Subject: Folding inspection quadcopter with a camera gimbal

We make camera cores and laser rangefinders. Inspectors of power lines, roofs and solar fields now ask us for the whole aircraft: a folding quadcopter that carries our thermal and zoom cores on a gimbal. We expect to sell 15,000 a year.

The cores are fixed, lenses included: zoom 21 x 19 x 32 mm, 34 g; wide 11 x 11 x 10 mm, 4 g; thermal 17 x 17 x 26 mm, 21 g; rangefinder 17 x 8 x 29 mm, 11 g. The operator must look straight down, 40° up and 40° to either side without turning the aircraft.

It should fly for 0.7 hours without accessories. Our flight profile averages 180 W from a 14.8 V pack, the voltage that our chargers serve. Ready to fly it may weigh 1,850 g. Accessories of up to 333 g go on top with two M2.5 thumb screws 58.6 mm apart and a USB-C plug between them, which gives 5 V, 1 A.

Folded, it goes into a case pocket of 290 x 180 x 165 mm. Standing open, it may be 165 mm high. One person unfolds it and changes the battery without tools, and the flight computer should not restart. Memory card and a USB-C data port must be reachable in the field.

It works from -10 to 40 °C and in light rain, and lands hard now and then: reckon with 3 g. It must sense obstacles on all sides, be seen from above at night and light its landing spot.

This is a professional tool in the upper middle of its market. Cost matters, but after picture and reliability. We have assembly lines, a machine shop and a moulding hall, and the usual suppliers for castings, sheet metal, composites, springs, rubber, motors and circuit boards.

---

**What has to stay in the air**

0.7 h at 180 W is 126 Wh. Four lithium polymer cells of 3.69 V and 9.25 Ah give the chargers' voltage and 136.5 Wh, so 8% is left in reserve. They weigh 4 x 117 = 468 g, more than a quarter of my mass budget of 1,666 g. With the accessory, take-off mass is 1,999 g.

Hover takes 1.666 x 9.81 / 4 = 4.1 N from each rotor. With a 278 mm propeller the ideal power is 4.1^1.5 / √(2 x 1.2 x 0.061) = 22 W a rotor, 87 W for four. About half of the 180 W may then go into losses and electronics, which is realistic. A 230 mm propeller would fold more easily, but ideal power rises with 278/230. With some 15 W for the electronics unchanged, the pack then gives about 214 W, and the flight ends after 38 minutes. So the large propeller stays, and folding becomes the main problem.

**Four long arms in a small pocket**

Rotors of 278 mm need shafts about 289 mm apart lengthwise. With arms of 160.5 and 162.3 mm, the folded arms lie over nearly the same strip beside the hull. Hinges at one height would make them collide. I put the front hinges high, 92 mm above the datum, folding 110° back, and the rear ones low, at 45 mm, folding 117° forward. The rear arms go in first. The front hinges lean outward by 6°, so the open arms slope down and their legs can be shorter.

The legs hang from the motor pods. A skid under the hull would stand in the picture when the camera looks down; the front legs stand 165 to 186 mm to either side of it. The blades pivot 9.6 mm from the shaft and lie along the arms when stowed.

The arms must not fold in flight. At 7,500 rpm a rotor lifts about 4.1 x (7,500/4,620)² = 11 N. The rear motor's cant turns part of that into 11 x 0.082 x 0.162 = 0.15 N m toward folding, and its torque adds up to 0.24 N m. Two hardened face cams hold each hinge. Their spring presses with 88 N on a 55° ramp at a mean radius of 4.1 mm: 88 x tan 55° x 4.1 = 0.52 N m before friction, against 0.39. With friction I expect up to 1 N m, still pleasant by hand. A clip on the hinge post takes the spring's thrust, so the plastic lugs never carry it.

A carbon tube would make a stiffer arm, but needs bonded ends. A moulded channel of PA6-GF30 forms hinge root, wire duct and motor seat in one shot. A 3 g landing on two feet puts 2.0 x 9.81 x 3 / 2 = 29 N on each. At the neck, where the section is an open U about 15 mm high with a wire slot in one side, that gives roughly 30 MPa. Moist glass-filled nylon breaks near 100 MPa, so it bears this even if the slot's corners double the stress. Strips welded on from below close the beams.

**Rotor drive**

Hover needs about 0.07 N m a rotor on average. The accessory sits almost over the front rotors, which then need roughly 0.1. A direct 24 x 7 mm outer-rotor motor gives 0.12 continuously and 0.24 at 18 A; full speed takes about 0.18. A gearbox would add noise and wear for nothing. The shaft runs in two 684 bearings, and the clip below the lower one takes the lift. Motor bases and bells are turned from 6061, each with its critical seats in one chucking.

**Camera in the nose**

The axes run yaw, roll, pitch and meet in the camera, so the heavy cores stay near all three. Each joint is a direct motor of 0.02 N m rated and 0.04 peak. Yaw is the worst: roughly 50 g sit 40 mm behind its axis, which costs 0.01 N m in a 30° tilt. Turning up to 200°/s in 0.05 s takes about 0.014 more, within the peak. Gears would bring backlash straight into the zoom picture.

Four hollow silicone dampers of 2.1 N/mm carry about 0.24 kg: √(8,400/0.24)/2π = 30 Hz, well below the rotors' 77 Hz in hover. The links are A380 die castings, drilled after casting; the fork's inner faces are also milled, and the camera's case is bored for its bearing. They need draft and slides, but at 15,000 a year they beat milling from solid.

**Hull, pack and heat**

The battery could drop in from above, but the top is needed for cameras, satellite receiver and accessory. It slides in from the tail, above a floor that separates it from the motor and core boards. The cells' middle lies at x = 7 mm, the rotors' centre at about 6, so the heaviest item hardly disturbs the trim. Two side buttons with hooks hold the pack; their springs need 5.7 to 7.7 N. Ramps lift its nose over the contacts. A 20 W film heater warms 468 g of cells by 20 K in about 8 minutes.

The body is PA6-GF30 with 1.5 mm walls; slides form its sides, tail and front lugs, and the front hinges are drilled in line afterwards. The top cover is PC-ABS and lets radio through. The pack's tray, lid, cap and latch frame are PC-ABS V0. Lenses are PC. Hinge posts and cams, 60,000 of each a year, are metal injection moulded and hardened.

The processor module makes up to 8 W. A soft pad leads it into a cast heat sink with seven fins. A blower sends air between them, and a baffle across the bay keeps the warm air from circling back.

Eight vision cameras look ahead, astern, up and down. Four radars look the same ways and help in poor light. Fisheyes above and below cover the flanks.

**Wires through moving joints**

Peak current is 4 x 18 + 3 = 75 A. It passes three 30 A fuses and an 80 A blade connector. Three AWG 18 wires go to each motor past the hinge, where a grommet grips them. They are soldered to the motor board and bedded in silicone. That saves twelve heavy contacts, but changing an arm means soldering. Camera leads pass through the gimbal's hollow shafts in 4 mm sleeves.

**Assembly and service**

Arms, gimbal, top and pack are built aside. Motor board, core board and cooler go into the body from below, then front arms, gimbal and top. With the rear arms in place, the leads of arms, gimbal and top are soldered or plugged from beneath; then the belly cover closes, followed by the rear hinge cartridges, the port flap and the propellers. For service the glued pads under the rear hinges are peeled off and the hinge cartridges come out first, because they pass through the belly cover's lugs; then the cover comes off. Propellers are held by two screws each.

**Check against the brief**

- Flight time: 136.5 Wh / 180 W = 0.76 h on paper, but 0.7 h takes 92% of the nominal charge. Whether the cells give that when cold or aged has to be measured. With 333 g on top I expect about 35 minutes.
- Voltage: met, 14.8 V.
- Mass: budgeted at 1,666 g against 1,850; the pieces have yet to be summed and a sample weighed.
- Accessory: threads, spacing and 5 V, 1 A supply met. The recess round the USB-C socket is 7.1 mm wide, because at 6.5 mm the largest plug body of the standard would have no clearance. This gives it 0.3 mm on each side and leaves the collar a wall of 1.2 mm; that fit is to be tested. Four rotors lift about 43 N at full speed against 19.6 N of weight; the front pair carries roughly 12 N of it and can lift 21.
- Folded size: met, about 258 mm long, about 160 wide over the blades, and under 150 high, against 290 x 180 x 165.
- Standing height: met, 147 mm against 165.
- Camera cores: all four fit. View: angles met, with stops at 137° down, 47° up and 47° to each side. Looking 40° up, the nose cuts off the top of the thermal picture: with the usual 12 µm pixels this reaches 40 + 19 = 59°, and the nose's lower edge stands about 54° above the lens. The nose must be shortened or the gimbal moved forward. At 40° to the side, the front propellers' tips cross the upper outer corner of that picture. A drop alone would have to be about 50 mm, so the gimbal must move both forward and down; how far has to be worked out.
- Unfolding and battery change without tools: met. Computer kept alive: not shown. A 0.5 Wh backup cell is there for an 8 s swap, but it gives 2 A, and processor, blower and two lamps can draw 1.6 + 0.2 + 0.7 = 2.5 A. The lamps must go off and the processor slow down meanwhile, or the backup must be stronger; then to be tested.
- Card and data port: behind a tethered flap that opens by hand; their sockets aren't in the model yet, and are to be tested with common plugs. The tightest spot is the USB-C opening: the largest plug body that the standard allows clears it by 0.3 mm.
- Obstacle sensing: all directions have sensors; performance to be tested.
- Beacon and landing light: fitted. Each 1 W lamp relies on the copper of its small board. I estimate the LED near 100 °C in 45 °C air if it burns without a break; to be measured on a sample.
- Cold, heat and light rain: to be tested. Under the propeller hub's disc, the motors have only varnish and bearing shields against water.
- 3 g landing: about 30 MPa in the arms by hand calculation; legs, lugs and whole aircraft to be drop tested.
- 15,000 a year: moulding and casting nearly all large pieces suit it, but the assembly time per aircraft has to be worked out.
- Cost: not costed; pieces, tools and labour have to be priced before release.

design.py (build123d, millimetres) builds the pieces and their assembly, and ends with product, the parts list, where each made piece names the folder of its shop programs. Its other words: bodies: what moves as one, the first standing still; joins: how the copies of a body hold; joints: a tree, each at 0 in the pose drawn; stops: copies that meet at the end of a range; followers: pushed along until they touch; springs: their two ends; cables: drawn only; order: each copy with the way it comes from, and how far; show: about six seconds of the product at work; limbs: a latch, tab or flap that bends as part of its piece; yearly: how many are made in a year; spec: the ratings, loads, sizes and flows of such a product; drives: what moves each axis; tools: tool points with their payload; balances: it walks, flies, swims or balances. Part 1 of 4:

FILE: design.py
"""Folding inspection quadcopter with a three-axis camera gimbal. X points to the nose, Y to the left, Z up."""

import math
from functools import cache
from types import SimpleNamespace

from build123d import *


SIDES = (1, -1)  # left, right
STANCE = 4  # the airframe stands nose up on its feet
WALL = 1.5
DRAFT = 1
PILOT, CLEAR, WELL, POST = 1.35, 2, 3.6, 3.8  # holes and bosses of the 1.7 mm shell screws
SCREW_LENGTH, PILOT_DEPTH = 5, 4.3

# Hull: the long upper shell
STERN, NOSE, END_R, BEZEL = -72.8, 165.5, (130, 103), 2.8  # both ends are arcs, closed by a plate
HULL_EDGE = 3
PLAN = [(-68.2, 34.2), (-10, 35.8), (52, 36.3), (80, 43.2), (120, 42.6), (157.5, 39.8)]
CREST = [(-90, 121.6, 1.1, 20, 0.9), (-20, 127.2, 1, 23.5, 1.6), (50, 130.8, 1, 26.5, 2.3), (115, 131.7, 1.06, 23, 1.2), (175, 128, 1.2, 21, 0.7)]  # x, height, breadth; y and drop of the crease
CROWN = [(35, 7.2), (43, 13.3), (52, 21)]  # outside the crease: y, drop below the crest
KEEL = [(-90, 30, 100, 1.8), (52, 31, 96, 1.6), (80, 36, 101, 0.9), (110, 35, 102, 0.9), (155, 33, 108.2, 0.85), (175, 32, 114, 0.8)]  # x, y, z, slope
SEAM = [(-66, 114), (52, 109.3), (82, 108.5), (124, 112.8), (154, 118.3)]
COVER_WALL = 1.4
TOP_SEATS = [(-58.5, 124.7), (18, 129.8), (68, 131.7)]  # rear fisheye, beacon, front fisheye
SEAT_D, SEAT_DEPTH, SEAT_BORE, SEAT_BOSS, SEAT_HEIGHT = 13.05, 3, 10.5, 16, 4.3
PORT_X, PORT_Z, PORT_CAP = 131, 131.6, (24.5, 14.5, 4.4)
INSERT_AT, INSERT_Z, INSERT = (129.5, 29.3), 127, (3.5, 4)  # M2.5 threads for the accessory's two thumb screws
NOSE_SCREW, NOSE_BOSS_Z = (147.5, 31), 113
FRONT_EYE, REAR_EYE = (161.3, 31.6, 118.4), (-71.7, 25.6, 113.5)
EYE_D, EYE_BARREL, EYE_DEPTH, EYE_STEM = 12, 14, 1.2, 6.4

# Tub: battery bay above the floor, electronics below it
TUB_Z, TUB_Y, TUB_FACET, FACET_SLOPE = (42, 112), (32.8, 34.2), (44, 84), 0.12
TAIL, TAIL_Z, TAIL_LEAN, TAIL_R = -78, 45, 5.5, 100
FLOOR, SILL, STEP_X = 63, 55.5, -56
SKIRT_Z, SKIRT_X = 35, -21
MOUTH_Y, NOTCH_X, NOTCH_Z = 28.2, STEP_X, (80.6, 104.6)
RAIL_Y, CATCH_Y, RAMP_Y, RAMP_X = 26.7, 30.6, (20.6, 22.2), (-72.5, -61.5)
GUARD, GUARD_R, GUARD_AT, GUARD_RIBS, RIB_DRAFT = (47, 38, 0.5), 1, (29, 27.3, FLOOR + 3), ((30.5, 101), (60, 85)), 0.55  # its rear lower corner; the ribs' x and top
VENT_X, VENT_PITCH, VENT_Z, VENT_W, VENT_R, VENT_RAKE = 6.2, 4.35, (72.5, 90.5), 1.6, 0.6, 4.5
DASHES, DASH_Z = (11, 20), 68
SIDE_SCREWS = [(-52.4, 108.1, 33.6), (-16, 106.1, 34), (22.5, 104, 34.2)]  # x, z, y under the head
OUTLETS, OUTLET_Z = [(-25.3, -12.8), (-11.6, 11.6), (12.8, 25.3)], (47, 53.6)
FLAP_Y, FLAP_Z, PORT_OPENING = 22, (36.4, 45), 17.5
TETHER_AT, TETHER_D, TETHER_BARB, TETHER_OUT = (19.8, 42.6), 2, 3.3, 9  # y and z of the flap's stem, its sizes, and how far it pulls out
PLINTH = (-69.6, -17, 65.6, 0.7)  # the step round a rear hinge's hood: ends, top and height
BAY = [(56.5, 20), (56.5, 67), (51.5, 79), (43, 91), (34, 101), (24, 110)]  # radius and height of the gimbal's room
BELLY_Z, BELLY_Y = 33.5, 27
BELLY_SCREWS, BELLY_BOSS_Z = [(-66, 26), (-13, 27), (62, 23)], 45
BELLY_SEATS = [(-55, 29.5), (14, 32.5), (63, 30.5)]  # rear fisheye, lamp, front fisheye
BELLY_PEG = (-13.5, 21, 27)
FLOOR_HOLES, FLOOR_HOLE_Y = [(-10, 4), (32, 47)], (25, 31.1)  # for the cooling air, and for the wires

DECK_Z, DECK_WALL, DECK_X, DECK_Y = 105, 1.3, (-64.5, 106), 31.5
DECK_SCREWS, DECK_SEAT_Z = [(-43, 26), (56, 26)], 108.3
REAR_EAR, FRONT_EAR, EAR = (-61, 21.4, 108.5), (151, 23.3, 113.5), 1.6
FLIGHT_BOARD, FLIGHT_HOLES, FLIGHT_AT = (46, 40, 1.2), (19.5, 16.5), (-16, 110)
MOTOR_BOARD, MOTOR_HOLES, MOTOR_AT = (48, 48, 1.6), (20.5, 20.5), (-28, 58)
CORE_BOARD, CORE_HOLES, CORE_AT = (58, 44, 1.2), (25.5, 18.5), (29, 58)
PORT_BOARD, PORT_HOLES, PORT_AT, PORT_TONGUE = (23, 40, 1.2), (4, 16.5), (-62.5, 38.6), (1.9, 15)  # the tongue reaches toward the flap
LIGHT_BOARD, LAMP_BOARD, LAMP_REACH, LAMP_LEADS = (12.4, 5.2, 0.8), (24.5, 30, 0.8), 6.1, 3.5  # the lamp lies so far from its board's edge
RADAR, RADAR_TOP_AT, RADAR_BELLY_X = (14, 38, 2), (42, 121), 40
RADAR_FRONT_AT, RADAR_REAR_AT = (160.7, 119), (-68.4, 113.1)
BAFFLE_X, DUCT_FRONT, DUCT_Y, BAY_Y, DUCT_WALL = (6.3, 7.6), 30, 15.2, 31, 1.3
RISER_Y, WIRE_NOTCH = 29.3, (27.3, 48.2)  # where the wires rise beside the battery; inner edge and top of their way past the baffle
GNSS_X, BACKUP, BACKUP_HOLE, BACKUP_AT = 91, (26, 18, 1.2), 10.8, (63.5, 11, 110)
ROTOR_AMPS = 18  # a rotor motor's peak current
PLUG_Z, PHASE_PADS, PHASE_PITCH, PHASE_HOLE, LAMP_PADS = 1.5, (8.5, 22), 4.2, 1.5, 15.7  # height of a plug's wires; pads on the motor board
CORE_PLUGS = {"drive": -7, "port": 8.9, "accessory": -5.5, "flight": 8.4, "video": -5.3, "gimbal": 9.4}  # each along its edge of the core board
COAX_PLUGS, COAX_Y, VIDEO_Y = {"rear": -18.6, "deck": -14.2, "front": 19.8}, 19.3, 19.6  # on the core board's open face
DRIVE_PLUG, PORT_PLUGS, FLIGHT_PLUG, GIMBAL_PLUG = (18, -4.5), (-6.5, 7), 6, -10  # where the core board's leads end on the other boards
MOTOR_PLUGS = {"yaw": (8.5, 0), "roll": (0, 8.5), "pitch": (0, -8.5)}  # under the gimbal board
CELL_PADS = {"plus": (14.6, -12.4), "minus": (14.6, -5.2), "balance": (-9, 16.5), "heater": (-5, 0.5)}
CORE_LEADS, VIDEO_PLUG = {"zoom": (-4.5, -12), "wide": (7, -13), "thermal": (-5, 13), "ranger": (8, 15.3)}, (9.5, 0)  # on the camera board
SINK_NOTCH = (-20.9, 22.2, 16.7)  # leaves the core board's side plugs open to a finger
SINK_Z, SINK_WALL, FIN_HEIGHT, FIN_PITCH, FINS = 53, 1.5, 8, 4.4, 7
MODULE, MODULE_X = (30, 26, 3.3), -7
FAN, FAN_X, FAN_HOLE = (30, 7), 13, 12

# Arms
FRONT = SimpleNamespace(hinge=(83, 41, 92), tilt=6, angle=65.3, fold=110, way=1, length=160.5, cant=(1, -2.5), pod=(-11.5, 4.5), beam=((7.6, -5.5, 10.5), (7.2, -8, 2.3)), sway=3.5, step=22, seam=35, tab=(135, 5.5, 0.4))
REAR = SimpleNamespace(hinge=(-50, 40, 45), tilt=0, angle=123, fold=117, way=-1, length=162.3, cant=(5.5, 2), pod=(-7.5, 1.8), beam=((6.2, -6, 9.3), (5.3, -6.3, 6)), sway=0, step=33, seam=52, tab=(104, 3.5, 4.5))
ROOT_D, ROOT_Z, ROOT_GAP, NECK = 16, 7.5, 0.4, 23
ARM_WALL, STRIP, ARM_SEAM = 1.6, 1.5, 0.25
HARNESS, STACK = ((21, 1.5), (32, 0)), 2.2  # the leads' run through the neck, and their spacing one above another
PHASE_LEAD, LAMP_LEAD, COAX = 3.4, 0.9, 0.8  # three AWG 18 wires, three AWG 32 wires and an antenna's cable
SHOULDER = [(-2.3, 7.3), (1.5, 11.2)]  # the face that stops the open arm
POD_D, POD_PLATE = 29.6, 2.2
LAMP = (13, 5.4, 15.8)  # width, height and reach of an arm's light
LEG_TIP, FOOT_TIP = (-13, -76.5), (3.4, -27.45)
LEG_SCREW_ANGLE, LEG_SCREW_Z, FOOT_SCREW = 52, 2.9, (4.5, 8.8)
LUG, HINGE_BORE, HINGE_PIN, PIN_TOP, HINGE_EAR, FLANGE = 3.8, 11, 4, ROOT_Z + 3.6, 8.7, 1.4
CAM_FLOOR, CAM_RISE, CAM_GAP, CAM_NOSE, CAM_RAMP, CAM_ANGLE = -6, 1.3, 0.45, 1, 55, 114
CAM_D, CAM_BORE, CAM_DISC, CAM_RIM_Z, CAM_RIB, CAM_SLOT = 10.65, 8.8, 1.1, 2, 1.3, 1.6
CAM_AXIS_Z, CAM_UNDER = CAM_FLOOR + CAM_GAP + CAM_NOSE, CAM_FLOOR + CAM_RISE + 0.3
CAM_TOP, CLIP_Z, SPRING_WASHER = CAM_UNDER + CAM_DISC, 5.2, 0.5
HINGE_SPRING = SimpleNamespace(outer=8.5, wire=1.3, coils=2.25, free=10.6, fitted=CLIP_Z - SPRING_WASHER - CAM_TOP)  # 88 N seated, 117 N on the lobes

# Rotors
MOTOR_D, BASE_TOP, TUBE_D, TUBE_TOP, BELL_Z, BELL_TOP, BOSS_TOP = 29, 3.2, 11.5, 12.6, 14.4, 16, 17.5
STATOR_D, STATOR_Z, YOKE_BORE, MOTOR_SEAT = 24, (5, 12), 27.6, 8.99
MOTOR_PILOT, MOTOR_CIRCLE, WIRE_AT, SHAFT_D, SHAFT_TIP = 12, 8.5, -9.3, 4, 2.5
JOURNAL = SHAFT_D / 2 - 0.01  # radius under a bearing, with room for retaining compound
HUB_BAR, HUB_VENT, HUB_DECK, HUB_TOP, PLATE_TOP, PIVOT, HUB_SCREW = (26.6, 7.6), 0.5, 18.8, 21.9, 24, 9.6, 3.9
PIVOT_D, BLADE_EYE, BLADE_ROOT, BLADE_WASHER = 3, 7.6, 2.8, 0.45
RIVET_TAIL, RIVET_BORE, RIVET_SEAT = 3.9, 2.3, BELL_TOP + 0.9  # the pivot's hollow end, rolled over in the hub's underside
BLADE = [(2, 3.3, -3.3, 0, 2.6), (6, 3.5, -3.6, 1, 2.6), (10, 4.4, -5.4, 9, 2.5), (15, 6.2, -9.5, 18, 2.3), (22, 8.5, -13, 24, 2.2), (32, 10, -13.3, 23.5, 2.1),
         (47, 10.2, -12.7, 21, 2), (65, 9.7, -11.6, 18, 1.8), (83, 9.3, -10.3, 15.5, 1.6), (100, 8.8, -9.2, 13.5, 1.4), (113, 7.8, -8.6, 12, 1.3),
         (121, 4.8, -8.4, 11.5, 1.2), (126, -0.3, -8.3, 11, 1.1), (129.5, -5, -8, 10.5, 1)]  # station, leading edge, trailing edge, twist, thickness
BLADE_LAND, BLADE_CONE = 0.7, 3
BLADE_SWING = (-104, 106)  # until the blade's root meets the hub

# Gimbal
GIMBAL = (132, 0, 52)
JOINT_D, JOINT_H, JOINT_FLANGE, JOINT_WALL_Z = 25, 12, 4, 9.5
JOINT_RECESS, JOINT_TUBE, JOINT_TOP, JOINT_BORE, JOINT_STATOR = (16, 3), 11.8, 10.8, 23.4, 20.4
JOINT_BEARING, IDLER_BEARING, PRELOAD_GAP = (6, 10, 2.5), (4, 7, 2), 0.3  # MR106 and MR74, and the room for a wave washer
JOINT_SEAT, IDLER_SEAT = JOINT_BEARING[1] - 0.01, IDLER_BEARING[1] - 0.01
JOINT_HUB, HUB_BORE, HUB_END, CABLE_BORE = 10, 5.5, 13.5, 4.4  # the bell's hub on its hollow shaft
BASE_CIRCLE, BELL_CIRCLE, LEADS_AT, LINK, LINK_SEAT = 9.9, 7.8, -7.2, 2.7, 1.7
ANGLE_BOARD, ANGLE_GAP, SHAFT_END, SHAFT_HEAD = 0.6, 0.6, 1.4, 2.4  # the board's thickness, the room for its wires, and the magnet's place on the shaft
ANGLE_SENSOR_R = 4.25  # the Hall sensors lie on the board's back, under the magnet's rim
YAW_END, ROLL_END, PITCH_ENDS = 47, 47, (-47, 137)  # the stops lie 2 degrees beyond what the controller commands
IDLER_PIN = IDLER_BEARING[0] - 0.01  # ground to g6, so that it slides into its bearing
STOP_R, STOP_PIN, STOP_PIN_AT, IDLER_BOSS = (12.9, 15.2), 2, 12.1, 22
YAW_Z, ROLL_X, PITCH_Y = 54, -50, 27  # where each motor's base is bolted
FORK_STEP = -JOINT_D / 2 - 1  # the fork's arms are milled inside from here forward
CAMERA, CAMERA_X, CAMERA_WALL = (24, 25.5, 5), (-19, 16, 21.5), 1.3  # half width, half height, corner; back, seam, face
SNOUT = (25.5, 2)  # face and top of the lower part, which stands forward
CAMERA_SCREW, CAMERA_SINK, CAMERA_BOARD, CAMERA_BOARD_AT = (11.5, 17.5), 3.2, (26, 38, 1), (-17, -5)
WINDOWS = {"zoom": (-8, -11.8, 18), "wide": (12.5, -13, 9), "thermal": (-10, 13, 13)}  # y, z, diameter
RANGER = (10, 18.3, 16, 7)  # y, z, width, height
DAMPER_AT, DAMPER_SEAT_Z, DAMPER_H, DAMPER_NECK, PLATE_WALL = 15, 111, 6, 6.8, 1.5
DAMPER_BALL, DAMPER_BORE, DAMPER_WALL = 9.6, 5.4, 0.8
GIMBAL_BOARD, GIMBAL_HOLE, GIMBAL_BOARD_Z = (30, 44, 1), 18.5, 69.5

# Battery
PACK_X, PACK_Y, PACK_Z, PACK_SPLIT, PACK_WALL = (STEP_X - 1.7, 73), 26.4, (FLOOR, 104.1), 88, 1.1
CAP_Y, CAP_Z, CAP_WALL = (27.8, 31.5), (55.9, 81, 104.3), 1.2
CHEEK_X, CHEEK_Z, BARB_X, BARB_Z, TONGUE_X = -69, (64.4, 78.8), -66, 71, -66  # how far tray and lid reach into the cap
TUNNEL_Y, SOCKET_Y, SOCKET_FLANGE = (19, 20.2, 24.6), 13.5, (-58, 16)
LATCH_X, LATCH_Z, LATCH_OUT, LATCH_TRAVEL, LATCH_BACK = (-65.9, -57.9), (84.5, 101), 36.5, 1.8, 21
LATCH_SPRING = SimpleNamespace(outer=5, wire=0.55, coils=8, free=19, fitted=LATCH_OUT - WALL - LATCH_BACK)  # 5.7 N at rest, 7.7 N pressed
FRAME_DEPTH, PRONG_X, PRONG_END, LATCH_PLAY = 7, (-64.6, -61), 18.9, 0.1
BUTTON_Z, BUTTON_D, GAUGE_Z, GAUGE_PITCH = 80.7, 13, 94.2, 4.6
PACK_BOARD, PACK_BOARD_AT, PACK_HOLE = (37, 42, 1.6), (-65, 79), 14.8
CELL, CELL_X, HEATER, FOAM = (127.5, 48.8, 8.9), 7, 0.3, (116, 8, 3)  # between the two strips of foam the stack has 3 mm to swell, 8%
CONTACT_Z, CONTACT_PITCH, CONTACT_HOLE, CELL_HOLE = 59.4, 3, 1.6, 3.2
CONTACTS = ("plus", "plus", "plus", "data", "clock", "minus", "minus", "minus")  # the blades, from the aircraft's right to its left


# ---------------------------------------------------------------- drafted features
def rise(angle):
    return math.tan(math.radians(angle))


def polar(radius, angle):
    return radius * math.cos(math.radians(angle)), radius * math.sin(math.radians(angle))


def rect(x0, x1, y0, y1, r=0):
    return [(x0, y0, r), (x1, y0, r), (x1, y1, r), (x0, y1, r)]


def oblong(length, width, r=0):
    return rect(-length / 2, length / 2, -width / 2, width / 2, r)


def both_sides(points):
    """A half outline and its mirror image about the first axis."""
    return [*points, *((p[0], -p[1], *p[2:]) for p in reversed(points) if p[1])]


def outline(points, z=0, inset=0):
    """A closed wire through corners (x, y) or (x, y, radius), moved inward by inset."""
    corners = [Vector(p[0], p[1], z) for p in points]
    hand = math.copysign(1, sum(a.cross(b).Z for a, b in zip(corners, corners[1:] + corners[:1])))
    turns = []
    for k, corner in enumerate(corners):
        come, go = (corner - corners[k - 1]).normalized(), (corners[(k + 1) % len(corners)] - corner).normalized()
        corner += Vector(0, 0, hand).cross(come + go) * (inset / (1 + come.dot(go)))
        r = points[k][2] if len(points[k]) > 2 else 0
        if r:
            r = max(r - inset * math.copysign(1, come.cross(go).Z * hand), 0.2)
            half = math.acos(come.dot(go)) / 2
            turns.append((corner - come * r * math.tan(half), corner + (go - come).normalized() * r * (1 / math.cos(half) - 1), corner + go * r * math.tan(half)))
        else:
            turns.append((corner,))
    edges = []
    for turn, after in zip(turns, turns[1:] + turns[:1]):
        if len(turn) > 1:
            edges.append(Edge.make_three_point_arc(*turn))
        edges.append(Edge.make_line(turn[-1], after[0]))
    return Wire(edges)


def prism(points, z0, z1, draft=0):
    """The outline stands at z0 and narrows toward z1 by the draft."""
    if not draft:
        return Solid.extrude(Face(outline(points, z0)), (0, 0, z1 - z0))
    return Solid.make_loft([outline(points, z0), outline(points, z1, abs(z1 - z0) * rise(draft))], ruled=True)


def turned(profile):
    """A solid of revolution about Z from corners (radius, z)."""
    return Solid.revolve(Face(Plane.XZ * outline(profile)), 360, Axis.Z)


def peg(d, z0, z1, draft=0, at=(0, 0)):
    """Round, d across at z0, narrowing toward z1 by the draft."""
    return Pos(at[0], at[1]) * turned([(0, z0), (d / 2, z0), (d / 2 - abs(z1 - z0) * rise(draft), z1), (0, z1)])


def ring(bore, d, z0, z1):
    return turned([(bore / 2, z0), (d / 2, z0), (d / 2, z1), (bore / 2, z1)])


def cut(*tools):
    add(list(tools), mode=Mode.SUBTRACT)


def keep(tool):
    add(tool, mode=Mode.INTERSECT)


def bore(holes):
    """Cuts holes, each given as a place whose Z points into the work, a diameter and a depth."""
    cut(*(place * peg(d, -0.1, depth) for place, d, depth in holes))


def pair(shape):
    """A feature on the left and its mirror image on the right."""
    return [shape, shape.mirror(Plane.XZ)]


def four(x, y):
    return [(a * x, b * y) for a in SIDES for b in SIDES]


def circle_of(radius, start=0, count=3):
    return [polar(radius, start + 360 * k / count) for k in range(count)]


ALONG_X = Plane.YZ.location  # outlines in (y, z), heights along x
ACROSS = Plane.XZ.location  # outlines in (x, z), heights along -y
FLIP = Rot(180, 0, 0)


def hinge_frame(arm, side=1):
    x, y, z = arm.hinge
    return Location((x, side * y, z), (-side * arm.tilt, 0, 0))


def motor_seat(arm, side=1):
    """On the arm: the face that carries the motor, canted outward and along the airframe."""
    return Pos(arm.length, 0, arm.pod[1]) * Rot(0, 0, -side * arm.angle) * Rot(-side * arm.cant[0], arm.cant[1], 0) * Rot(0, 0, side * arm.angle)


def cam_key(arm):
    """The way of the cam's ridge on a left arm: it crosses the post's lobes as the arm folds."""
    return 90 - arm.way * CAM_ANGLE / 2 - arm.angle


def tail_x(z):
    return TAIL + (z - TAIL_Z) * rise(TAIL_LEAN)


def tub_side(z):
    return TUB_Y[0] + (z - TUB_Z[0]) * (TUB_Y[1] - TUB_Y[0]) / (TUB_Z[1] - TUB_Z[0])


def side_frame(x, z, y, side=1):
    """On a side wall, Z pointing out along the slide that forms it."""
    return Location((x, side * y, z), (-side * 90, 0, 0))


# ---------------------------------------------------------------- the skin of the fuselage
def plan_wire(z, inset, plan):
    tail, mid, waist, shoulder, cheek, nose = (Vector(x, y - inset, z) for x, y in plan)
    tail, nose = tail + (inset, 0, 0), nose - (inset, 0, 0)
    left = [Edge.make_three_point_arc(tail, mid, waist), Edge.make_line(waist, shoulder), Edge.make_three_point_arc(shoulder, cheek, nose)]
    ends = [Edge.make_three_point_arc(p, (x, 0, z), (p.X, -p.Y, z)) for p, x in ((nose, NOSE - inset), (tail, STERN + inset))]
    return Wire([*left, ends[0], *(e.mirror(Plane.XZ) for e in reversed(left)), ends[1]])


def plan_body(inset, lean, plan=PLAN):
    """The outline from above; lean 1 narrows upward, -1 downward."""
    return Solid.make_loft([plan_wire(z, inset + lean * (z - 112) * rise(1.5), plan) for z in (92, 136)], ruled=True)


@cache
def dome(inset=0):
    sections = []
    for x, crest, breadth, *crease in CREST:
        half = [crease, *((y * breadth, drop) for y, drop in CROWN)]
        left, right = ([(x, s * y, crest - drop - inset * math.hypot(1, drop / y * 1.8)) for y, drop in half] for s in SIDES)
        feet = [left[-1], (x, left[-1][1], 80), (x, right[-1][1], 80), right[-1]]
        roof = [Edge.make_spline(points, parameters=list(range(len(points)))) for points in (right[::-1], [right[0], (x, 0, crest - inset), left[0]], left)]
        sections.append(Wire([*roof, *(Edge.make_line(a, b) for a, b in zip(feet, feet[1:]))]))
    return Solid.make_loft(sections)


@cache
def keel(inset=0):
    """The underside of the hull, bevelled at both edges."""
    sections = []
    for x, y, z, slope in KEEL:
        y, z = y - inset * 0.45, z + inset
        half = [(y, z), (y + 16, z + 16 * slope), (y + 16, 150)]
        sections.append(ALONG_X * outline([*half, *((-a, b) for a, b in reversed(half))], x))
    return Solid.make_loft(sections, ruled=True)


@cache
def upper_hull(inset=0):
    hull = (dome(inset) & plan_body(inset, 1)).solid()
    roof = Shell([face for face in hull.faces() if face.normal_at().Z > 0.5])
    return hull.fillet(HULL_EDGE - inset, [edge for edge in roof.edges() if sum(edge in face.edges() for face in roof.faces()) == 1])


@cache
def lower_hull(inset=0):
    """Inside, the band along the battery bay stays solid: it takes the side screws."""
    plan = [(-68.2, 30.8), (-10, 31), (34, 31.9), *PLAN[3:]] if inset else PLAN
    return (keel(inset) & plan_body(inset, -1, plan)).solid()


def tub_wire(z, inset, tail_z=None):
    part = (z - TUB_Z[0]) / (TUB_Z[1] - TUB_Z[0])
    y, facet = (a + (b - a) * part for a, b in (TUB_Y, TUB_FACET))
    y, back = y - inset, tail_x(tail_z or z) + inset
    side = [Vector(a, b, z) for a, b in both_sides([(back + 8.3, y), (facet, y), (125, y - (125 - facet) * FACET_SLOPE)])]
    corner = Edge.make_three_point_arc((back + 4.5, y - 2.8, z), (back + 5.9, y - 0.8, z), side[0])
    tail = Edge.make_three_point_arc((back + 4.5, 2.8 - y, z), (back, 0, z), corner @ 0)
    return Wire([corner, *(Edge.make_line(a, b) for a, b in zip(side, side[1:])), corner.mirror(Plane.XZ), tail])


def gimbal_room(grow=0):
    profile = [(r + grow * (1 + k / 14) + (BAY[1][1] - z) * rise(DRAFT) * (k == 0), z, 14 * (0 < k < 5)) for k, (r, z) in enumerate(BAY)]
    return Pos(GIMBAL[0], 0) * turned([(0, BAY[0][1]), *profile, (0, BAY[-1][1])])


@cache
def tub(inset=0, top=TUB_Z[1]):
    """Outside, its tail leans forward; inside, it stands upright."""
    return (Solid.make_loft([tub_wire(z, inset, inset and TAIL_Z) for z in (SKIRT_Z - 2, top)], ruled=True) - gimbal_room(inset)).solid()


@cache
def lower_bay(inset=WALL):
    """The room under the floor, which opens downward."""
    low, high = tub_wire(TUB_Z[0], inset - 0.15, TUB_Z[0] - 12), tub_wire(TUB_Z[0], inset + 0.25, FLOOR)
    room = Solid.make_loft([Pos(0, 0, -12) * low, Pos(0, 0, FLOOR - TUB_Z[0]) * high], ruled=True)
    front = peg(2 * (BAY[0][0] + inset + 0.3), 20, FLOOR + 5, -0.7, GIMBAL)
    return (room - front - above_floor(-inset)).solid()


def above_floor(shift=0):
    """The battery bay's floor steps down at the mouth."""
    step = STEP_X - shift
    return ACROSS * prism([(-100, SILL + shift), (step - 0.15, SILL + shift), (step, FLOOR + shift), (190, FLOOR + shift), (190, 150), (-100, 150)], -70, 70)


def above_seam(shift=0):
    line = [(-120, SEAM[0][1]), *SEAM, (220, SEAM[-1][1])]
    return ACROSS * prism([*((x, z + shift) for x, z in line), (220, 190), (-120, 190)], -90, 90)


def end_rooms(lean=0, gap=0):
    """Where the bezels of tail and nose sit. The cover (lean 1) and the body (lean -1) end against them with draft."""
    rooms = []
    for way, x, radius in zip((-1, 1), (STERN, NOSE), END_R):
        inner = peg(2 * (radius - BEZEL + gap + 14 * abs(lean) * rise(0.6)), 116 - 14 * (lean or 1), 116 + 24 * (lean or 1), 0.6 * abs(lean), (x - way * radius, 0))
        rooms.append(prism(rect(*sorted((x - way * 14, x + way * 10)), -46, 46), 102.5, 129.5) - inner)
    return rooms


def lens_seat(x, z, way, height=SEAT_HEIGHT):
    """A collar with a shoulder for a fisheye or a lamp's lens; way 1 faces up."""
    add(turned([(0, z), (SEAT_BOSS / 2 - 0.4, z), (SEAT_BOSS / 2 + 0.2, z - way * (height - 2.7)), (SEAT_BOSS / 2, z - way * height), (0, z - way * height)]).moved(Pos(x, 0)))
    cut(peg(SEAT_D, z + way * 2, z - way * SEAT_DEPTH, at=(x, 0)), peg(SEAT_BORE, z - way * (height + 2), z, 1, at=(x, 0)))


def guard_fin(x, z, way, height, reach):
    """The fin that guards a fisheye against knocks."""
    ends = sorted((x, x + reach))
    return prism(rect(*ends, -0.9, 0.9, 0.6), z, z + way * height, 2) - ACROSS * prism([(x + reach * 0.25, z + way * (height + 0.3)), (x + reach * 1.1, z + way * (height + 0.3)), (x + reach * 1.1, z + way * height * 0.35)], -2, 2)


def make_top_cover():
    with BuildPart() as cover:
        add(upper_hull())
        cut(upper_hull(COVER_WALL))
        keep(above_seam(0.05))
        cut(*end_rooms(1))
        for x, z in TOP_SEATS:
            lens_seat(x, z, 1)
        add(guard_fin(STERN + BEZEL + 0.4, 122.4, 1, 5, 3.4))
        # Collar of the accessory socket, USB Type-C
        with Locations((PORT_X, 0)):
            add(prism(oblong(PORT_CAP[0], PORT_CAP[1], 7), PORT_Z - 1.7, PORT_Z, 2))
            add(prism(oblong(19.5, 9.5, 4.5), PORT_Z, PORT_Z + 2.6))
            cut(prism(oblong(16.5, 7.1, 3), PORT_Z + 3, PORT_Z, 1), prism(oblong(9, 3.3, 1.5), PORT_Z - 3, PORT_Z + 1))
        for side in SIDES:
            at, foot = (INSERT_AT[0], side * INSERT_AT[1]), INSERT_Z - INSERT[1]
            add(peg(2 * INSERT[0], foot - 2.2, 133, -DRAFT, at) & upper_hull(0.5))
            cut(peg(INSERT[0] + 0.7, INSERT_Z, 135, -DRAFT, at), peg(INSERT[0], foot, INSERT_Z, at=at), peg(2.8, foot - 1, foot, at=at))
            for (x, y), z in (*((at, DECK_SEAT_Z) for at in DECK_SCREWS), (NOSE_SCREW, NOSE_BOSS_Z)):
                add(peg(POST - 0.2, z, 133, -0.6, (x, side * y)) & upper_hull(0.5))
                cut(peg(PILOT, z - 1, z + PILOT_DEPTH + 3, at=(x, side * y)))
    return cover.part


def stop_pads(arm, top=ROOT_Z + 1):
    """The shoulders that a left arm meets when it is open and when it is folded."""
    def on_body(angle, x, y):
        return tuple(Vector(x, y).rotate(Axis.Z, angle))[:2]

    (x0, y0), (x1, y1) = SHOULDER
    near, far = (on_body(arm.angle, x0 + (x1 - x0) * f, -arm.way * (y0 + (y1 - y0) * f)) for f in (0.45, 1.05))
    first, last = (on_body(arm.angle + arm.way * arm.fold, x, arm.way * arm.beam[0][0]) for x in (NECK - 4, NECK - 1))
    pads = []
    for a, b in ((near, far), (first, last)):
        a, b = sorted((a, b))
        foot = [a, b, (b[0] + 0.2, -11), (a[0] - 0.2, -11)]
        pads.append(hinge_frame(arm) * (prism(foot, -ROOT_Z - 1, ROOT_Z - 4) if arm is FRONT else prism(foot, -ROOT_Z, top, -DRAFT)))
    return pads


def lug_outline(reach=8.8, heel=14.9):
    return [(-20, -12), (-17, -3, 4), (-8, reach, 6), (8, reach, 6), (14.5, -1, 4), (heel, -12)]


def upper_lug_frame():
    """The underside of the left front hinge's upper lug, which has draft toward the nose."""
    return hinge_frame(FRONT) * Pos(0, 0, ROOT_Z + ROOT_GAP) * Rot(0, -0.6, 0)


def rear_hood():
    """The upper lug of a rear hinge: a hollow wedge on the body's side."""
    z = REAR.hinge[2] + ROOT_Z + ROOT_GAP
    rim = [(-69, 31), (-68.5, 38, 2), (-59, 48.5, 5), (-33, 48.5, 5), (-20.5, 37.5, 2), (-19, 31)]
    top = [(-69, 30), (-68.8, 32, 0.5), (-65, 32.6, 2), (-24, 32.6, 2), (-19.3, 32, 0.5), (-19, 30)]
    return Solid.make_loft([outline(rim, z, 0.1), outline(rim, z + 1.5), outline(top, 64)], ruled=True)


def hood_plinth():
    back, front, top, height = PLINTH
    middle = (top + REAR.hinge[2] + ROOT_Z + ROOT_GAP) / 2
    return side_frame(0, middle, tub_side(middle) - 0.3) * prism(rect(back, front, middle - top, top - middle - 0.8, 2.5), 0, height + 0.3, 30)


def hood_hollow(grow=0):
    z = REAR.hinge[2] + ROOT_Z + ROOT_GAP
    low = [(-66.6, 33.4, 0.8), (-66.4, 37.3, 0.8), (-58, 45.8, 3), (-34, 45.8, 3), (-23, 36.6, 0.8), (-22.4, 33.4, 0.8)]
    top = [(-66.2, 33.7, 0.3), (-66, 34.6, 0.3), (-62, 35.5, 2), (-28, 35.5, 2), (-23.4, 34.6, 0.3), (-23, 33.7, 0.3)]
    return Solid.make_loft([outline(low, z - 1, -grow), outline(low, z + 1.2 + grow, 0.1 - grow), outline(top, z + 7.4 + grow, -grow)], ruled=True)


def side_openings():
    """Vents, the latch button's notch and the front arm's window in the left wall."""
    with BuildPart() as tools:
        with Locations(side_frame(0, VENT_Z[1], TUB_Y[1])):
            drop = VENT_Z[1] - VENT_Z[0]
            for k in range(4):
                x = VENT_X + k * VENT_PITCH
                add(prism([(x - VENT_W / 2, 0, VENT_R), (x + VENT_W / 2, 0, VENT_R), (x + VENT_W / 2 + VENT_RAKE, drop, VENT_R), (x - VENT_W / 2 + VENT_RAKE, drop, VENT_R)], -5.5, 4, -0.6))
            for x in DASHES:
                add(prism(rect(x - 3.4, x + 3.4, VENT_Z[1] - DASH_Z - 0.9, VENT_Z[1] - DASH_Z + 0.9, VENT_R), -4, 4, -0.6))
            add(prism(rect(TAIL - 5, NOTCH_X, VENT_Z[1] - NOTCH_Z[1], VENT_Z[1] - NOTCH_Z[0], 2.5), -7, 6, -DRAFT))
        add(side_frame(FRONT.hinge[0], FRONT.hinge[2], 0) * prism(rect(-17.5, -4, -4.4, 4.5, 1.5), 28, 38, -DRAFT))
    return tools.part


def contact_window():
    return prism(rect(STEP_X - 0.3, STEP_X + 2.5, -14.2, 14.2), FLOOR - WALL, SILL - WALL - 1, -DRAFT)


def battery_ramp():
    half, (foot, knee) = (RAMP_Y[1] - RAMP_Y[0]) / 2, RAMP_X
    profile = [(foot, SILL - 0.1), (knee, FLOOR - 0.8), (STEP_X - 0.1, FLOOR - 0.1), (STEP_X + 0.5, FLOOR - 0.1), (STEP_X + 0.5, SILL - 0.1)]
    return ACROSS * prism(profile, -2, 2) & prism(rect(foot - 2, STEP_X + 2, -half, half), SILL - 0.2, FLOOR, DRAFT)


@cache
def body_moulding():
    x_hinge, _, z_hinge = REAR.hinge
    with BuildPart() as body:
        add(lower_hull())
        cut(*pair(upper_lug_frame() * prism(rect(-24, 0, -9, 5), -3, 0)))
        add(tub())
        cut(*end_rooms(-1))
        # Hinge lugs and stops
        gap = ROOT_Z + ROOT_GAP
        upper = Solid.make_loft([outline(lug_outline(), z, inset) for z, inset in ((0, 0), (2, 0.1), (5, 3))], ruled=True)
        lower = prism([(-26, -12), (-22, -4, 4), *lug_outline(7.6, 8)[2:]], -gap - LUG, -gap)
        for feature in (upper_lug_frame() * upper, hinge_frame(FRONT) * lower, hood_plinth(), rear_hood(), *stop_pads(FRONT), *stop_pads(REAR)):
            add(pair(feature))
        cut(above_seam(-0.05))
        cut(ACROSS * prism([(-100, 20), (-100, SKIRT_Z), (SKIRT_X, SKIRT_Z), (SKIRT_X + 4, TUB_Z[0]), (120, TUB_Z[0]), (120, 20)], -60, 60))
        # Battery bay, nose and electronics bay
        cut(tub(WALL, 125) & above_floor() & prism(rect(tail_x(NOTCH_Z[0]) + 8, 130, -40, 40), SILL - 1, 126, -0.6))
        cut(lower_hull(WALL))
        cut(lower_bay())
        cut(prism(rect(TAIL - 5, TAIL + 14, -MOUTH_Y, MOUTH_Y), SILL, 125, -0.6))
        cut(*pair(hood_hollow()))
        for rib in (peg(HINGE_PIN + 3.6, z_hinge + gap, z_hinge + gap + 9, -DRAFT, REAR.hinge), *stop_pads(REAR, gap + 9)):
            add(pair(rib & hood_hollow(0.4)))
        cut(*pair(peg(HINGE_PIN + 0.1, z_hinge, z_hinge + PIN_TOP + 0.4, at=REAR.hinge)))
        cut(*pair(prism(rect(x_hinge - 8.7, x_hinge + 20, 29, 37), z_hinge + gap, SKIRT_Z - 1, -DRAFT)))
        cut(*pair(prism(rect(x_hinge - 15.4, x_hinge + 15.4, 29, 36), z_hinge - ROOT_Z, SKIRT_Z - 1, -DRAFT)))
        # Rails and catches for the battery, and ramps that lift its nose over the contacts
        add(pair(Pos(0, sum(RAMP_Y) / 2) * battery_ramp()))
        add(pair(prism(rect(-50, 56, RAIL_Y - 0.05, RAIL_Y + 1.1), FLOOR - 0.2, FLOOR + 3, DRAFT)))
        add(pair(prism(rect(NOTCH_X + 0.1, NOTCH_X + 2.2, CATCH_Y - 0.3, 32.7), FLOOR - 0.2, 100, RIB_DRAFT)))
        add([rib for x, top in GUARD_RIBS for rib in pair(prism(rect(x - 1, x + 1, GUARD_AT[1], 32.9), GUARD_AT[2], top, RIB_DRAFT) + prism(rect(x - 1, x + 1, GUARD_AT[1], 32.7), FLOOR - 0.2, GUARD_AT[2]))])
        cut(*pair(side_openings()))
        scallop = Solid.make_loft([outline(rect(-1.7, 1.7, -1.7, 1.7, 1.65), 0), outline(rect(-1.8, 1.8, -1.8, 9, 1.65), 3.2)], ruled=True)
        cut(*(tool for screw in SIDE_SCREWS for shape in (scallop, peg(CLEAR, -2.5, 0.5)) for tool in pair(side_frame(*screw) * shape)))
        cut(*(tool for x, z, _ in SIDE_SCREWS for tool in pair(Location((x, tub_side(z) + 1.5, z - 1.9), (4.5, 0, 0)) * peg(4.2, 0, -9))))  # each scallop runs out in a flute
        # Tail: air outlets and the socket opening
        cut(*(ALONG_X * prism(rect(y0, y1, *OUTLET_Z, 1.2), TAIL + 7, TAIL - 2, -DRAFT) for y0, y1 in OUTLETS), ALONG_X * prism(rect(-PORT_OPENING, PORT_OPENING, *FLAP_Z, 1.5), TAIL + 7, TAIL - 2))
        cut(ALONG_X * peg(TETHER_D + 0.1, TAIL + 7, TAIL - 2, at=TETHER_AT))
        # Ways for the contacts, the wires and the cooling air
        cut(contact_window(),
            *(hole for ends in FLOOR_HOLES for hole in pair(prism(rect(*ends, *FLOOR_HOLE_Y, 1), FLOOR - 2.5, FLOOR + 4, -DRAFT))),
            *(prism(rect(70, 82, 5 * k - 1.4, 5 * k + 1.4), 56, 40, -DRAFT) for k in range(-3, 4)))
        # The baffle's rib and the bosses under the floor
        add(prism(rect(*BAFFLE_X, -BAY_Y - 0.6, BAY_Y + 0.6), CORE_AT[1] + 0.2, FLOOR - 1, -DRAFT))
        under = [((x, s * y), BELLY_BOSS_Z, (SILL if x < STEP_X else FLOOR) - 1) for x, y in BELLY_SCREWS for s in SIDES]
        under += [((at[0] + x, y), at[1], FLOOR - 1) for at, holes in ((MOTOR_AT, MOTOR_HOLES), (CORE_AT, CORE_HOLES)) for x, y in four(*holes)]
        add([peg(POST, z, top, -0.6, at) for at, z, top in under])
        cut(*(peg(PILOT, z - 1, min(z + PILOT_DEPTH + 3, top), at=at) for at, z, top in under))
        # The gimbal's opening, its damper seats and the bosses of the nose
        dampers = [(GIMBAL[0] + x, y) for x, y in four(DAMPER_AT, DAMPER_AT)]
        add([peg(DAMPER_NECK + 4.2, DAMPER_SEAT_Z, 100, -DRAFT, at) & keel(0.5) for at in dampers])
        add([*pair(peg(POST, FRONT_EAR[2], 100, -0.6, FRONT_EAR) & keel(0.5)), *pair(peg(WELL + 2.2, NOSE_BOSS_Z, 100, -DRAFT, NOSE_SCREW) & keel(0.5))])
        cut(*(peg(DAMPER_NECK + 1.7, DAMPER_SEAT_Z - PLATE_WALL, 100, -DRAFT, at) for at in dampers), *(peg(DAMPER_NECK, 105, 112, at=at) for at in dampers),
            *pair(peg(PILOT, FRONT_EAR[2] + 1, FRONT_EAR[2] - PILOT_DEPTH, at=FRONT_EAR)), *pair(peg(WELL, NOSE_BOSS_Z - 1.3, 100, -DRAFT, NOSE_SCREW)), *pair(peg(CLEAR, 105, NOSE_BOSS_Z + 1, at=NOSE_SCREW)))
        cut(peg(30, 115, 102, -DRAFT, GIMBAL), Pos(GIMBAL[0], 0) * prism(rect(-STOP_R[1] - 1.7, 0, -3.7, 3.7, 1.5), 115, 102, -DRAFT))
    return body.part


def front_hinge_holes():
    """Drilled in line through the front lugs, from below."""
    holes = []
    for side in SIDES:
        under = hinge_frame(FRONT, side) * Pos(0, 0, -ROOT_Z - ROOT_GAP - LUG)
        holes += [(under, HINGE_BORE + 0.1, LUG + 4), (under * Pos(0, 0, LUG + 2 * (ROOT_Z + ROOT_GAP)), HINGE_PIN + 0.1, 3.8), *((under * Pos(s * HINGE_EAR, 0), PILOT, LUG + 1) for s in SIDES)]
    return holes


def make_body():
    with BuildPart() as body:
        add(body_moulding())
        bore(front_hinge_holes())
    return body.part


def make_wire_guard():
    """A sheet that keeps the wires out of the battery's way."""
    return block(*GUARD, GUARD_R)


def belly_skin(inset=0):
    """A shallow bevelled tray under the electronics bay."""
    top = tub_wire(TUB_Z[0], inset * 1.2)
    low = Pos(0, 0, BELLY_Z + inset - TUB_Z[0]) * tub_wire(TUB_Z[0], TUB_Y[0] - BELLY_Y + inset * 0.5)
    front = turned([(0, 20), (BAY[0][0] + 2.5 + inset, 20), (BAY[0][0] + 2.5 + inset, BELLY_Z - 1), (BAY[0][0] + 0.4 + inset, TUB_Z[0] + 0.5), (0, TUB_Z[0] + 0.5)])
    return (Solid.make_loft([low, top], ruled=True) - Pos(GIMBAL[0], 0) * front).solid()


def make_belly_cover():
    x_hinge, y_hinge, z_hinge = REAR.hinge
    lug_top = z_hinge - ROOT_Z - ROOT_GAP
    behind = ACROSS * prism([(-100, SKIRT_Z), (SKIRT_X + 0.1, SKIRT_Z), (SKIRT_X + 4.1, TUB_Z[0]), (SKIRT_X + 4.1, 50), (-100, 50)], -60, 60)
    with BuildPart() as belly:
        add(belly_skin())
        add(Solid.make_loft([Pos(0, 0, z - SKIRT_Z) * tub_wire(SKIRT_Z, inset) for z, inset in ((BELLY_Z, 0.8), (SKIRT_Z, 0))], ruled=True) & prism(rect(-90, SKIRT_X, -40, 40), 30, 40))
        cut(belly_skin(WALL), behind)
        # The lower lugs of the rear hinges
        lug = [(-15, -11), (-15, 2, 3), (-8.5, 8.5, 5), (8.5, 8.5, 5), (15, 2, 3), (15, -11)]
        add(pair(Pos(x_hinge, y_hinge) * prism(lug, lug_top - LUG, lug_top, 2)))
        add(pair(Pos(x_hinge, y_hinge) * prism([(10, -11), (10, 6), (SKIRT_X - x_hinge - 0.5, -7.6), (SKIRT_X - x_hinge - 0.5, -11)], lug_top - LUG, SKIRT_Z, 2)))  # a web blends each into the skirt
        # Ribs that carry the rear arms' loads to the screws
        floor = BELLY_Z + WALL - 0.2
        add(pair(prism(rect(BELLY_SCREWS[0][0] + 2, BELLY_SCREWS[1][0] - 2, 25.9, 27.4), floor, TUB_Z[0] - 0.7, 0.6)))
        add([*pair(prism(rect(x_hinge - 13, x_hinge + 15, 27, 29.4), floor, lug_top - 0.1, 2)), prism(rect(x_hinge + 12.2, x_hinge + 13.7, -26.8, 26.8), floor, TUB_Z[0] - 1.6, 0.6)])
        cut(*pair(peg(HINGE_BORE + 0.1, BELLY_Z - 1, lug_top + 1, at=REAR.hinge)))
        cut(*(hole for s in SIDES for hole in pair(peg(PILOT, BELLY_Z - 1, lug_top + 1, at=(x_hinge + s * HINGE_EAR, y_hinge)))))
        add(prism(rect(*BAFFLE_X, -40, 40), TUB_Z[0], floor, -RIB_DRAFT) & belly_skin(0.5))  # the baffle's foot
        for x, z in BELLY_SEATS:
            lens_seat(x, z, -1, max(SEAT_HEIGHT, BELLY_Z + WALL + 0.7 - z))
        for x, z in BELLY_SEATS[::2]:
            add([guard_fin(x + s * 12.5, BELLY_Z + 0.5, -1, BELLY_Z - z + 6, -s * 4) for s in (SIDES if x < 0 else [-1])])
        add(pair(prism(rect(BELLY_PEG[0] - 2, BELLY_PEG[0] + 2, BELLY_PEG[1] - 1.1, BELLY_PEG[1] + 1.1, 0.7), BELLY_Z + 0.5, BELLY_PEG[2], 3)))
        for x, y in BELLY_SCREWS:
            add(pair(peg(WELL + 2, BELLY_BOSS_Z, BELLY_Z + 1, -DRAFT, (x, y)) & (belly_skin(0.5) + peg(8, BELLY_Z + 4.6, 50, at=(x, y)) if x > SKIRT_X else peg(8, BELLY_Z, 50, at=(x, y)))))
            cut(*pair(peg(WELL, BELLY_BOSS_Z - 1.3, BELLY_Z - 1, -DRAFT, (x, y))), *pair(peg(CLEAR, 40, 47, at=(x, y))))
        at = (PORT_AT[0] + PORT_HOLES[0], PORT_HOLES[1])
        add(pair(peg(POST, PORT_AT[1], BELLY_Z + 1, -DRAFT, at)))
        cut(*pair(peg(PILOT, PORT_AT[1] + 1, PORT_AT[1] - PILOT_DEPTH, at=at)))
    return belly.part


def bezel(way, eye, ear, radar):
    """An end plate of the hull with its two cameras; way 1 is the nose."""
    x, y, z = eye
    room = end_rooms(gap=0.05)[way > 0]
    with BuildPart() as end:
        add(upper_hull())
        keep(keel() if way > 0 else ACROSS * prism([(STERN + 12, NOTCH_Z[1] - 0.1), (STERN - 2, NOTCH_Z[1] + 0.3), (STERN - 2, 140), (STERN + 12, 140)], -50, 50))
        add(pair(ALONG_X * peg(EYE_BARREL, x, x - way * 8, -DRAFT, (y, z))))
        keep(room)
        # Ears for the screws and ribs for the radar
        ex, ey, ez = ear
        root = abs(x + way * 5 - ex) * rise(0.6)
        add(pair(ALONG_X * prism(rect(ey - 2.1 - root, ey + 2.1 + root, ez - root, ez + EAR + root), x + way * 5, ex - way * 2.4, 0.6) & upper_hull(0.8)))
        add(pair(ALONG_X * prism(rect(11, 12.2, radar[1] - 3.5, radar[1] + 3.5), radar[0], radar[0] + way * 6, -DRAFT) & upper_hull(0.8)))
        cut(*pair(ALONG_X * peg(EYE_D + 0.05, x + way * 4, x - way * EYE_DEPTH, at=(y, z))), *pair(ALONG_X * peg(EYE_STEM + 0.1, x - way * 8, x, -0.6, (y, z))), *pair(peg(CLEAR, ez - 1, ez + 3, at=(ex, ey))))
    return end.part


def make_front_bezel():
    return bezel(1, FRONT_EYE, FRONT_EAR, RADAR_FRONT_AT)


def make_rear_bezel():
    return bezel(-1, REAR_EYE, REAR_EAR, RADAR_REAR_AT)

def make_deck():
    """The roof of the battery bay, which carries the navigation electronics."""
    top = DECK_Z + DECK_WALL
    with BuildPart() as deck:
        add(prism(both_sides([(DECK_X[0], DECK_Y), (29, DECK_Y), (31, 27.5), (43, 27.5), (45, DECK_Y), (72, DECK_Y), (DECK_X[1], 16)]), DECK_Z, top))
        for x, z, y in SIDE_SCREWS:
            face = tub_side(z) - WALL - 0.08
            add(pair(prism(rect(x - 2, x + 2, 27.2, face), min(z - 2, DECK_Z), z + 2.8, DRAFT)))
            cut(*pair(side_frame(x, z, y) * peg(PILOT, 0, -SCREW_LENGTH - 0.6)))
        for x, y in DECK_SCREWS:
            add(pair(peg(WELL + 2.4, DECK_SEAT_Z, top - 0.5, -DRAFT, (x, y))))
            cut(*pair(peg(WELL, DECK_SEAT_Z - DECK_WALL, DECK_Z - 1, -DRAFT, (x, y))), *pair(peg(CLEAR, DECK_Z, DECK_SEAT_Z + 1, at=(x, y))))
        posts = [(FLIGHT_AT[0] + x, y, FLIGHT_AT[1]) for x, y in four(*FLIGHT_HOLES)] + [(REAR_EAR[0], s * REAR_EAR[1], REAR_EAR[2]) for s in SIDES]
        posts += [(BACKUP_AT[0] + s * BACKUP_HOLE, *BACKUP_AT[1:]) for s in SIDES]
        add([peg(POST, z, top - 0.5, -DRAFT, (x, y)) for x, y, z in posts])
        cut(*(peg(PILOT, z + 1, z - PILOT_DEPTH, at=(x, y)) for x, y, z in posts))
        x, z = RADAR_TOP_AT
        add(pair(prism(rect(x - 6, x + 6, 11, 12.3), top - 0.5, z, 0.6)))
    return deck.part


def make_accessory_cap():
    length, width, height = PORT_CAP
    with BuildPart() as cap:
        add(prism(oblong(length - 0.4, width - 0.4, 6.8), 0, height, 12))
        fillet(cap.edges().group_by(Axis.Z)[-1], 1.5)
        cut(prism(oblong(19.1, 9.1, 4.3), 0, 2.9))
    return cap.part


def tail_skin(inset):
    return Solid.make_loft([tub_wire(z, inset) for z in (SKIRT_Z - 4, FLOOR)], ruled=True)


def tether_root():
    """Where the flap's barb meets the inside of the tail."""
    return (ALONG_X * peg(TETHER_BARB, TAIL - 2, TAIL + 9, at=TETHER_AT) - lower_bay()).bounding_box().max.X


def make_port_flap():
    """A soft lid whose rim seals with a bead. A finger pulls it out by the lip, and it swings aside on its barbed stem."""
    (low, high), r = FLAP_Z, TETHER_D / 2
    with BuildPart() as flap:
        add(ALONG_X * prism([(-FLAP_Y, low - 1, 2), (-7, low - 1), (-5, low - 4, 1), (5, low - 4, 1), (7, low - 1), (FLAP_Y, low - 1, 2), (FLAP_Y, high + 1, 2), (-FLAP_Y, high + 1, 2)], TAIL - 4, TAIL + 6) & tail_skin(-1.1))
        cut(tail_skin(-0.02))
        # Rim, bead and stem
        opening = rect(-PORT_OPENING, PORT_OPENING, low, high, 1.5)
        for inset, front, back in ((0.03, -0.5, 1.4), (-0.15, 0.5, 1)):
            hoop = Solid.extrude(Face(outline(opening, TAIL - 3, inset), [outline(opening, TAIL - 3, 0.75)]), (0, 0, 9))
            add(ALONG_X * hoop & (tail_skin(front) - tail_skin(back)))
        barb = tether_root() + TETHER_OUT
        add(ALONG_X * Pos(*TETHER_AT) * turned([(0, TAIL), (r, TAIL), (r, barb), (TETHER_BARB / 2, barb), (r - 0.2, barb + 3), (0, barb + 3)]) - (ALONG_X * peg(4, TAIL - 1, TAIL + 6, at=TETHER_AT) - tail_skin(-0.5)))
    return flap.part


def make_beacon_lens():
    with BuildPart() as lens:
        with BuildSketch(Plane.XZ):
            with BuildLine():
                Polyline((4.9, SEAT_DEPTH + 0.4), (6.45, SEAT_DEPTH + 0.4), (6.5, 0), (3.9, 0), (3.8, SEAT_DEPTH))
                RadiusArc((3.8, SEAT_DEPTH), (0.5, SEAT_DEPTH + 3.4), -3.85)
                Polyline((0.5, SEAT_DEPTH + 3.4), (0, SEAT_DEPTH + 3.4), (0, SEAT_DEPTH + 4.8), (0.5, SEAT_DEPTH + 4.8))
                RadiusArc((0.5, SEAT_DEPTH + 4.8), (4.9, SEAT_DEPTH + 0.4), 4.95)
            make_face()
        revolve(axis=Axis.Z)
        cut(prism(rect(6.25, 8, -3, 3), 0, SEAT_DEPTH + 1, -DRAFT))  # a flat for the gate
    return lens.part


SINK_RISE = CORE_AT[1] - CORE_BOARD[2] - SINK_Z


def sink_casting():
    """A finned plate under the core board, with a flat for the blower."""
    length, width, _ = CORE_BOARD
    with BuildPart() as sink:
        back, front, waist = SINK_NOTCH
        side = [(-length / 2, width / 2, 3), (back, width / 2), (back, waist, 1), (front, waist, 1), (front, width / 2, 1), (length / 2, width / 2, 3)]
        add(prism(both_sides(side), 0, -SINK_WALL, 4))
        add(pair(prism(rect(*(x - CORE_AT[0] for x in BAFFLE_X), MODULE[1] / 2 + 0.3, width / 2 - 0.1), -0.2, SINK_RISE - 0.2, 2)))  # parts of the baffle, beside the module
        for k in range(FINS):
            y = (k - (FINS - 1) / 2) * FIN_PITCH
            add(prism(rect(-length / 2 + 1, FAN_X - FAN[0] / 2 - 1, y - 1.1, y + 1.1, 0.9), -SINK_WALL + 0.2, -SINK_WALL - FIN_HEIGHT, 3.2))
        add([peg(4.4, SINK_RISE, -0.2, -5, at) for at in four(*CORE_HOLES)])
        add([peg(4, 1.8, -0.2, -7, at) for at in fan_holes()])
    return sink.part


def sink_holes():
    return [(Pos(x, y, -SINK_WALL), d, 6) for places, d in ((four(*CORE_HOLES), CLEAR), (fan_holes(), 1.6)) for x, y in places]


def make_heat_sink():
    with BuildPart() as sink:
        add(sink_casting())
        bore(sink_holes())
    return sink.part


FIN_TIPS = SINK_Z - SINK_WALL - FIN_HEIGHT


def make_air_duct():
    """Keeps the blower's air between the fins. With a rib each on body, heat sink and belly cover, its wings part the bay's intake side from its outlet side."""
    (back, baffle), outer, under = BAFFLE_X, DUCT_Y + DUCT_WALL, FIN_TIPS - DUCT_WALL
    mouth = CORE_AT[0] + FAN_X - FAN[0] / 2
    with BuildPart() as duct:
        add(prism(both_sides([(back, BAY_Y), (baffle, BAY_Y), (baffle, outer), (DUCT_FRONT, outer)]), FIN_TIPS, under, RIB_DRAFT))
        add(pair(prism([(back, DUCT_Y), (DUCT_FRONT, DUCT_Y), (DUCT_FRONT, outer), (baffle, outer), (baffle, BAY_Y), (back, BAY_Y)], FIN_TIPS, CORE_AT[1], RIB_DRAFT)))
        cut(prism(rect(0, 40, -CORE_BOARD[1] / 2 - 0.2, CORE_BOARD[1] / 2 + 0.2), FIN_TIPS + FIN_HEIGHT - 0.2, CORE_AT[1] + 1, -RIB_DRAFT))
        add(prism(rect(mouth, mouth + DUCT_WALL, -DUCT_Y - 0.5, DUCT_Y + 0.5), FIN_TIPS, SINK_Z - SINK_WALL - FAN[1] - 0.1))
        cut(*pair(prism(rect(0, 20, WIRE_NOTCH[0], 40), WIRE_NOTCH[1], under - 1, -DRAFT)))
    return duct.part


def fan_holes():
    return [(FAN_X + FAN_HOLE, s * FAN_HOLE) for s in SIDES]


# ---------------------------------------------------------------- arms, legs and hinges
def beam_section(x, middle, half, bottom, top, inset=0):
    """A channel open below, with bevelled upper edges."""
    low, side = bottom - 3 * bool(inset), half - inset
    lean = rise(1.5)
    points = [(side + (bottom - low) * lean, low), (side - (top - 3 - bottom) * lean, top - 3 - inset * 0.4, 2), (side - 3 + inset * 0.5, top - inset, 2)]
    return ALONG_X * outline([(middle + s * p[0], *p[1:]) for s in SIDES for p in points[::s]], x)


def beam_at(arm, x):
    """Middle, half width, underside and top of the beam at x."""
    part = (x - NECK) / (arm.length - POD_D / 2 - NECK)
    return arm.sway * part, *(a + (b - a) * part for a, b in zip(*arm.beam))


def beam(arm, x0, x1, inset=0):
    return Solid.make_loft([beam_section(x, *beam_at(arm, x), inset) for x in (x0, x1)], ruled=True)


def arm_seam(arm):
    """A fine V groove across the beam's top and down its sides."""
    middle, half, bottom, top = beam_at(arm, arm.seam)
    waist = [beam_section(arm.seam + 2 * k * ARM_SEAM, middle, half + grow, bottom - 1, top + grow) for k, grow in ((-1, ARM_SEAM), (0, -ARM_SEAM), (1, ARM_SEAM))]
    return ALONG_X * prism(oblong(40, 40), arm.seam - 2 * ARM_SEAM, arm.seam + 2 * ARM_SEAM) - Solid.make_loft(waist, ruled=True)


def above_neck(arm, wall=0):
    """The beam stays as low as the root until it is clear of the upper lug."""
    z = ROOT_Z - 0.1 - wall
    return ACROSS * prism([(NECK - 4, z), (arm.step + wall, z), (arm.step + wall + 4, z + 5.5), (NECK - 4, z + 5.5)], -12, 12)


def arm_rooms(arm, grow=0):
    """What the core forms: the hollows of neck, beam and pod, and the slot for the motor's wires."""
    w, wall, low, root = arm.way, ARM_WALL - grow, arm.pod[0], arm.beam[0][0]
    neck = [(8.2 - grow, w * (root - wall), 1), (8.2 - grow, -w * 3), (4.4 - grow, -w * 7.2, 0.8), (4.8 - grow, -w * (9.3 + grow), 0.8), (NECK + 4, -w * (root - wall - 0.7)), (NECK + 4, w * (root - wall - 0.4))]
    pod = peg(POD_D - 2 * wall, low - 3, low + 25, DRAFT, (arm.length, 0)) - motor_seat(arm) * peg(50, -POD_PLATE + grow, 30)
    middle, half, _, top = beam_at(arm, arm.length - POD_D / 2)
    duct = prism(rect(arm.length - 22, arm.length - 9, middle - half + wall + 0.7, middle + half - wall - 0.7), low - 3, min(top - wall - 1, arm.pod[1] - POD_PLATE) - 0.1 + grow, DRAFT)
    slot = Pos(arm.length + WIRE_AT, 0) * prism(rect(-4.5 - grow, 2.5 + grow, -2.6 - grow, 2.6 + grow, 2.4), low - 3, low + 25, DRAFT) - motor_seat(arm) * peg(50, 1 - 3 * grow, 30)
    return [prism(neck, -ROOT_Z - 3, ROOT_Z - wall, DRAFT), beam(arm, NECK + 2.5 - grow, arm.length - 18 + grow, wall) - above_neck(arm, wall), duct, pod.solid(), slot.solid()]


def cable_slot(arm, reach=12):
    return ACROSS * prism(rect(6, 19.5, -3, 3, 1), -arm.way * 3.6, -arm.way * reach, -0.6)


def leg_screw_frame(side):
    """On the front pod's lower face: a screw that points in at the leg's post."""
    return Rot(0, 0, side * LEG_SCREW_ANGLE) * Location((POD_D / 2 - 0.7, 0, LEG_SCREW_Z), (0, 90, 0))
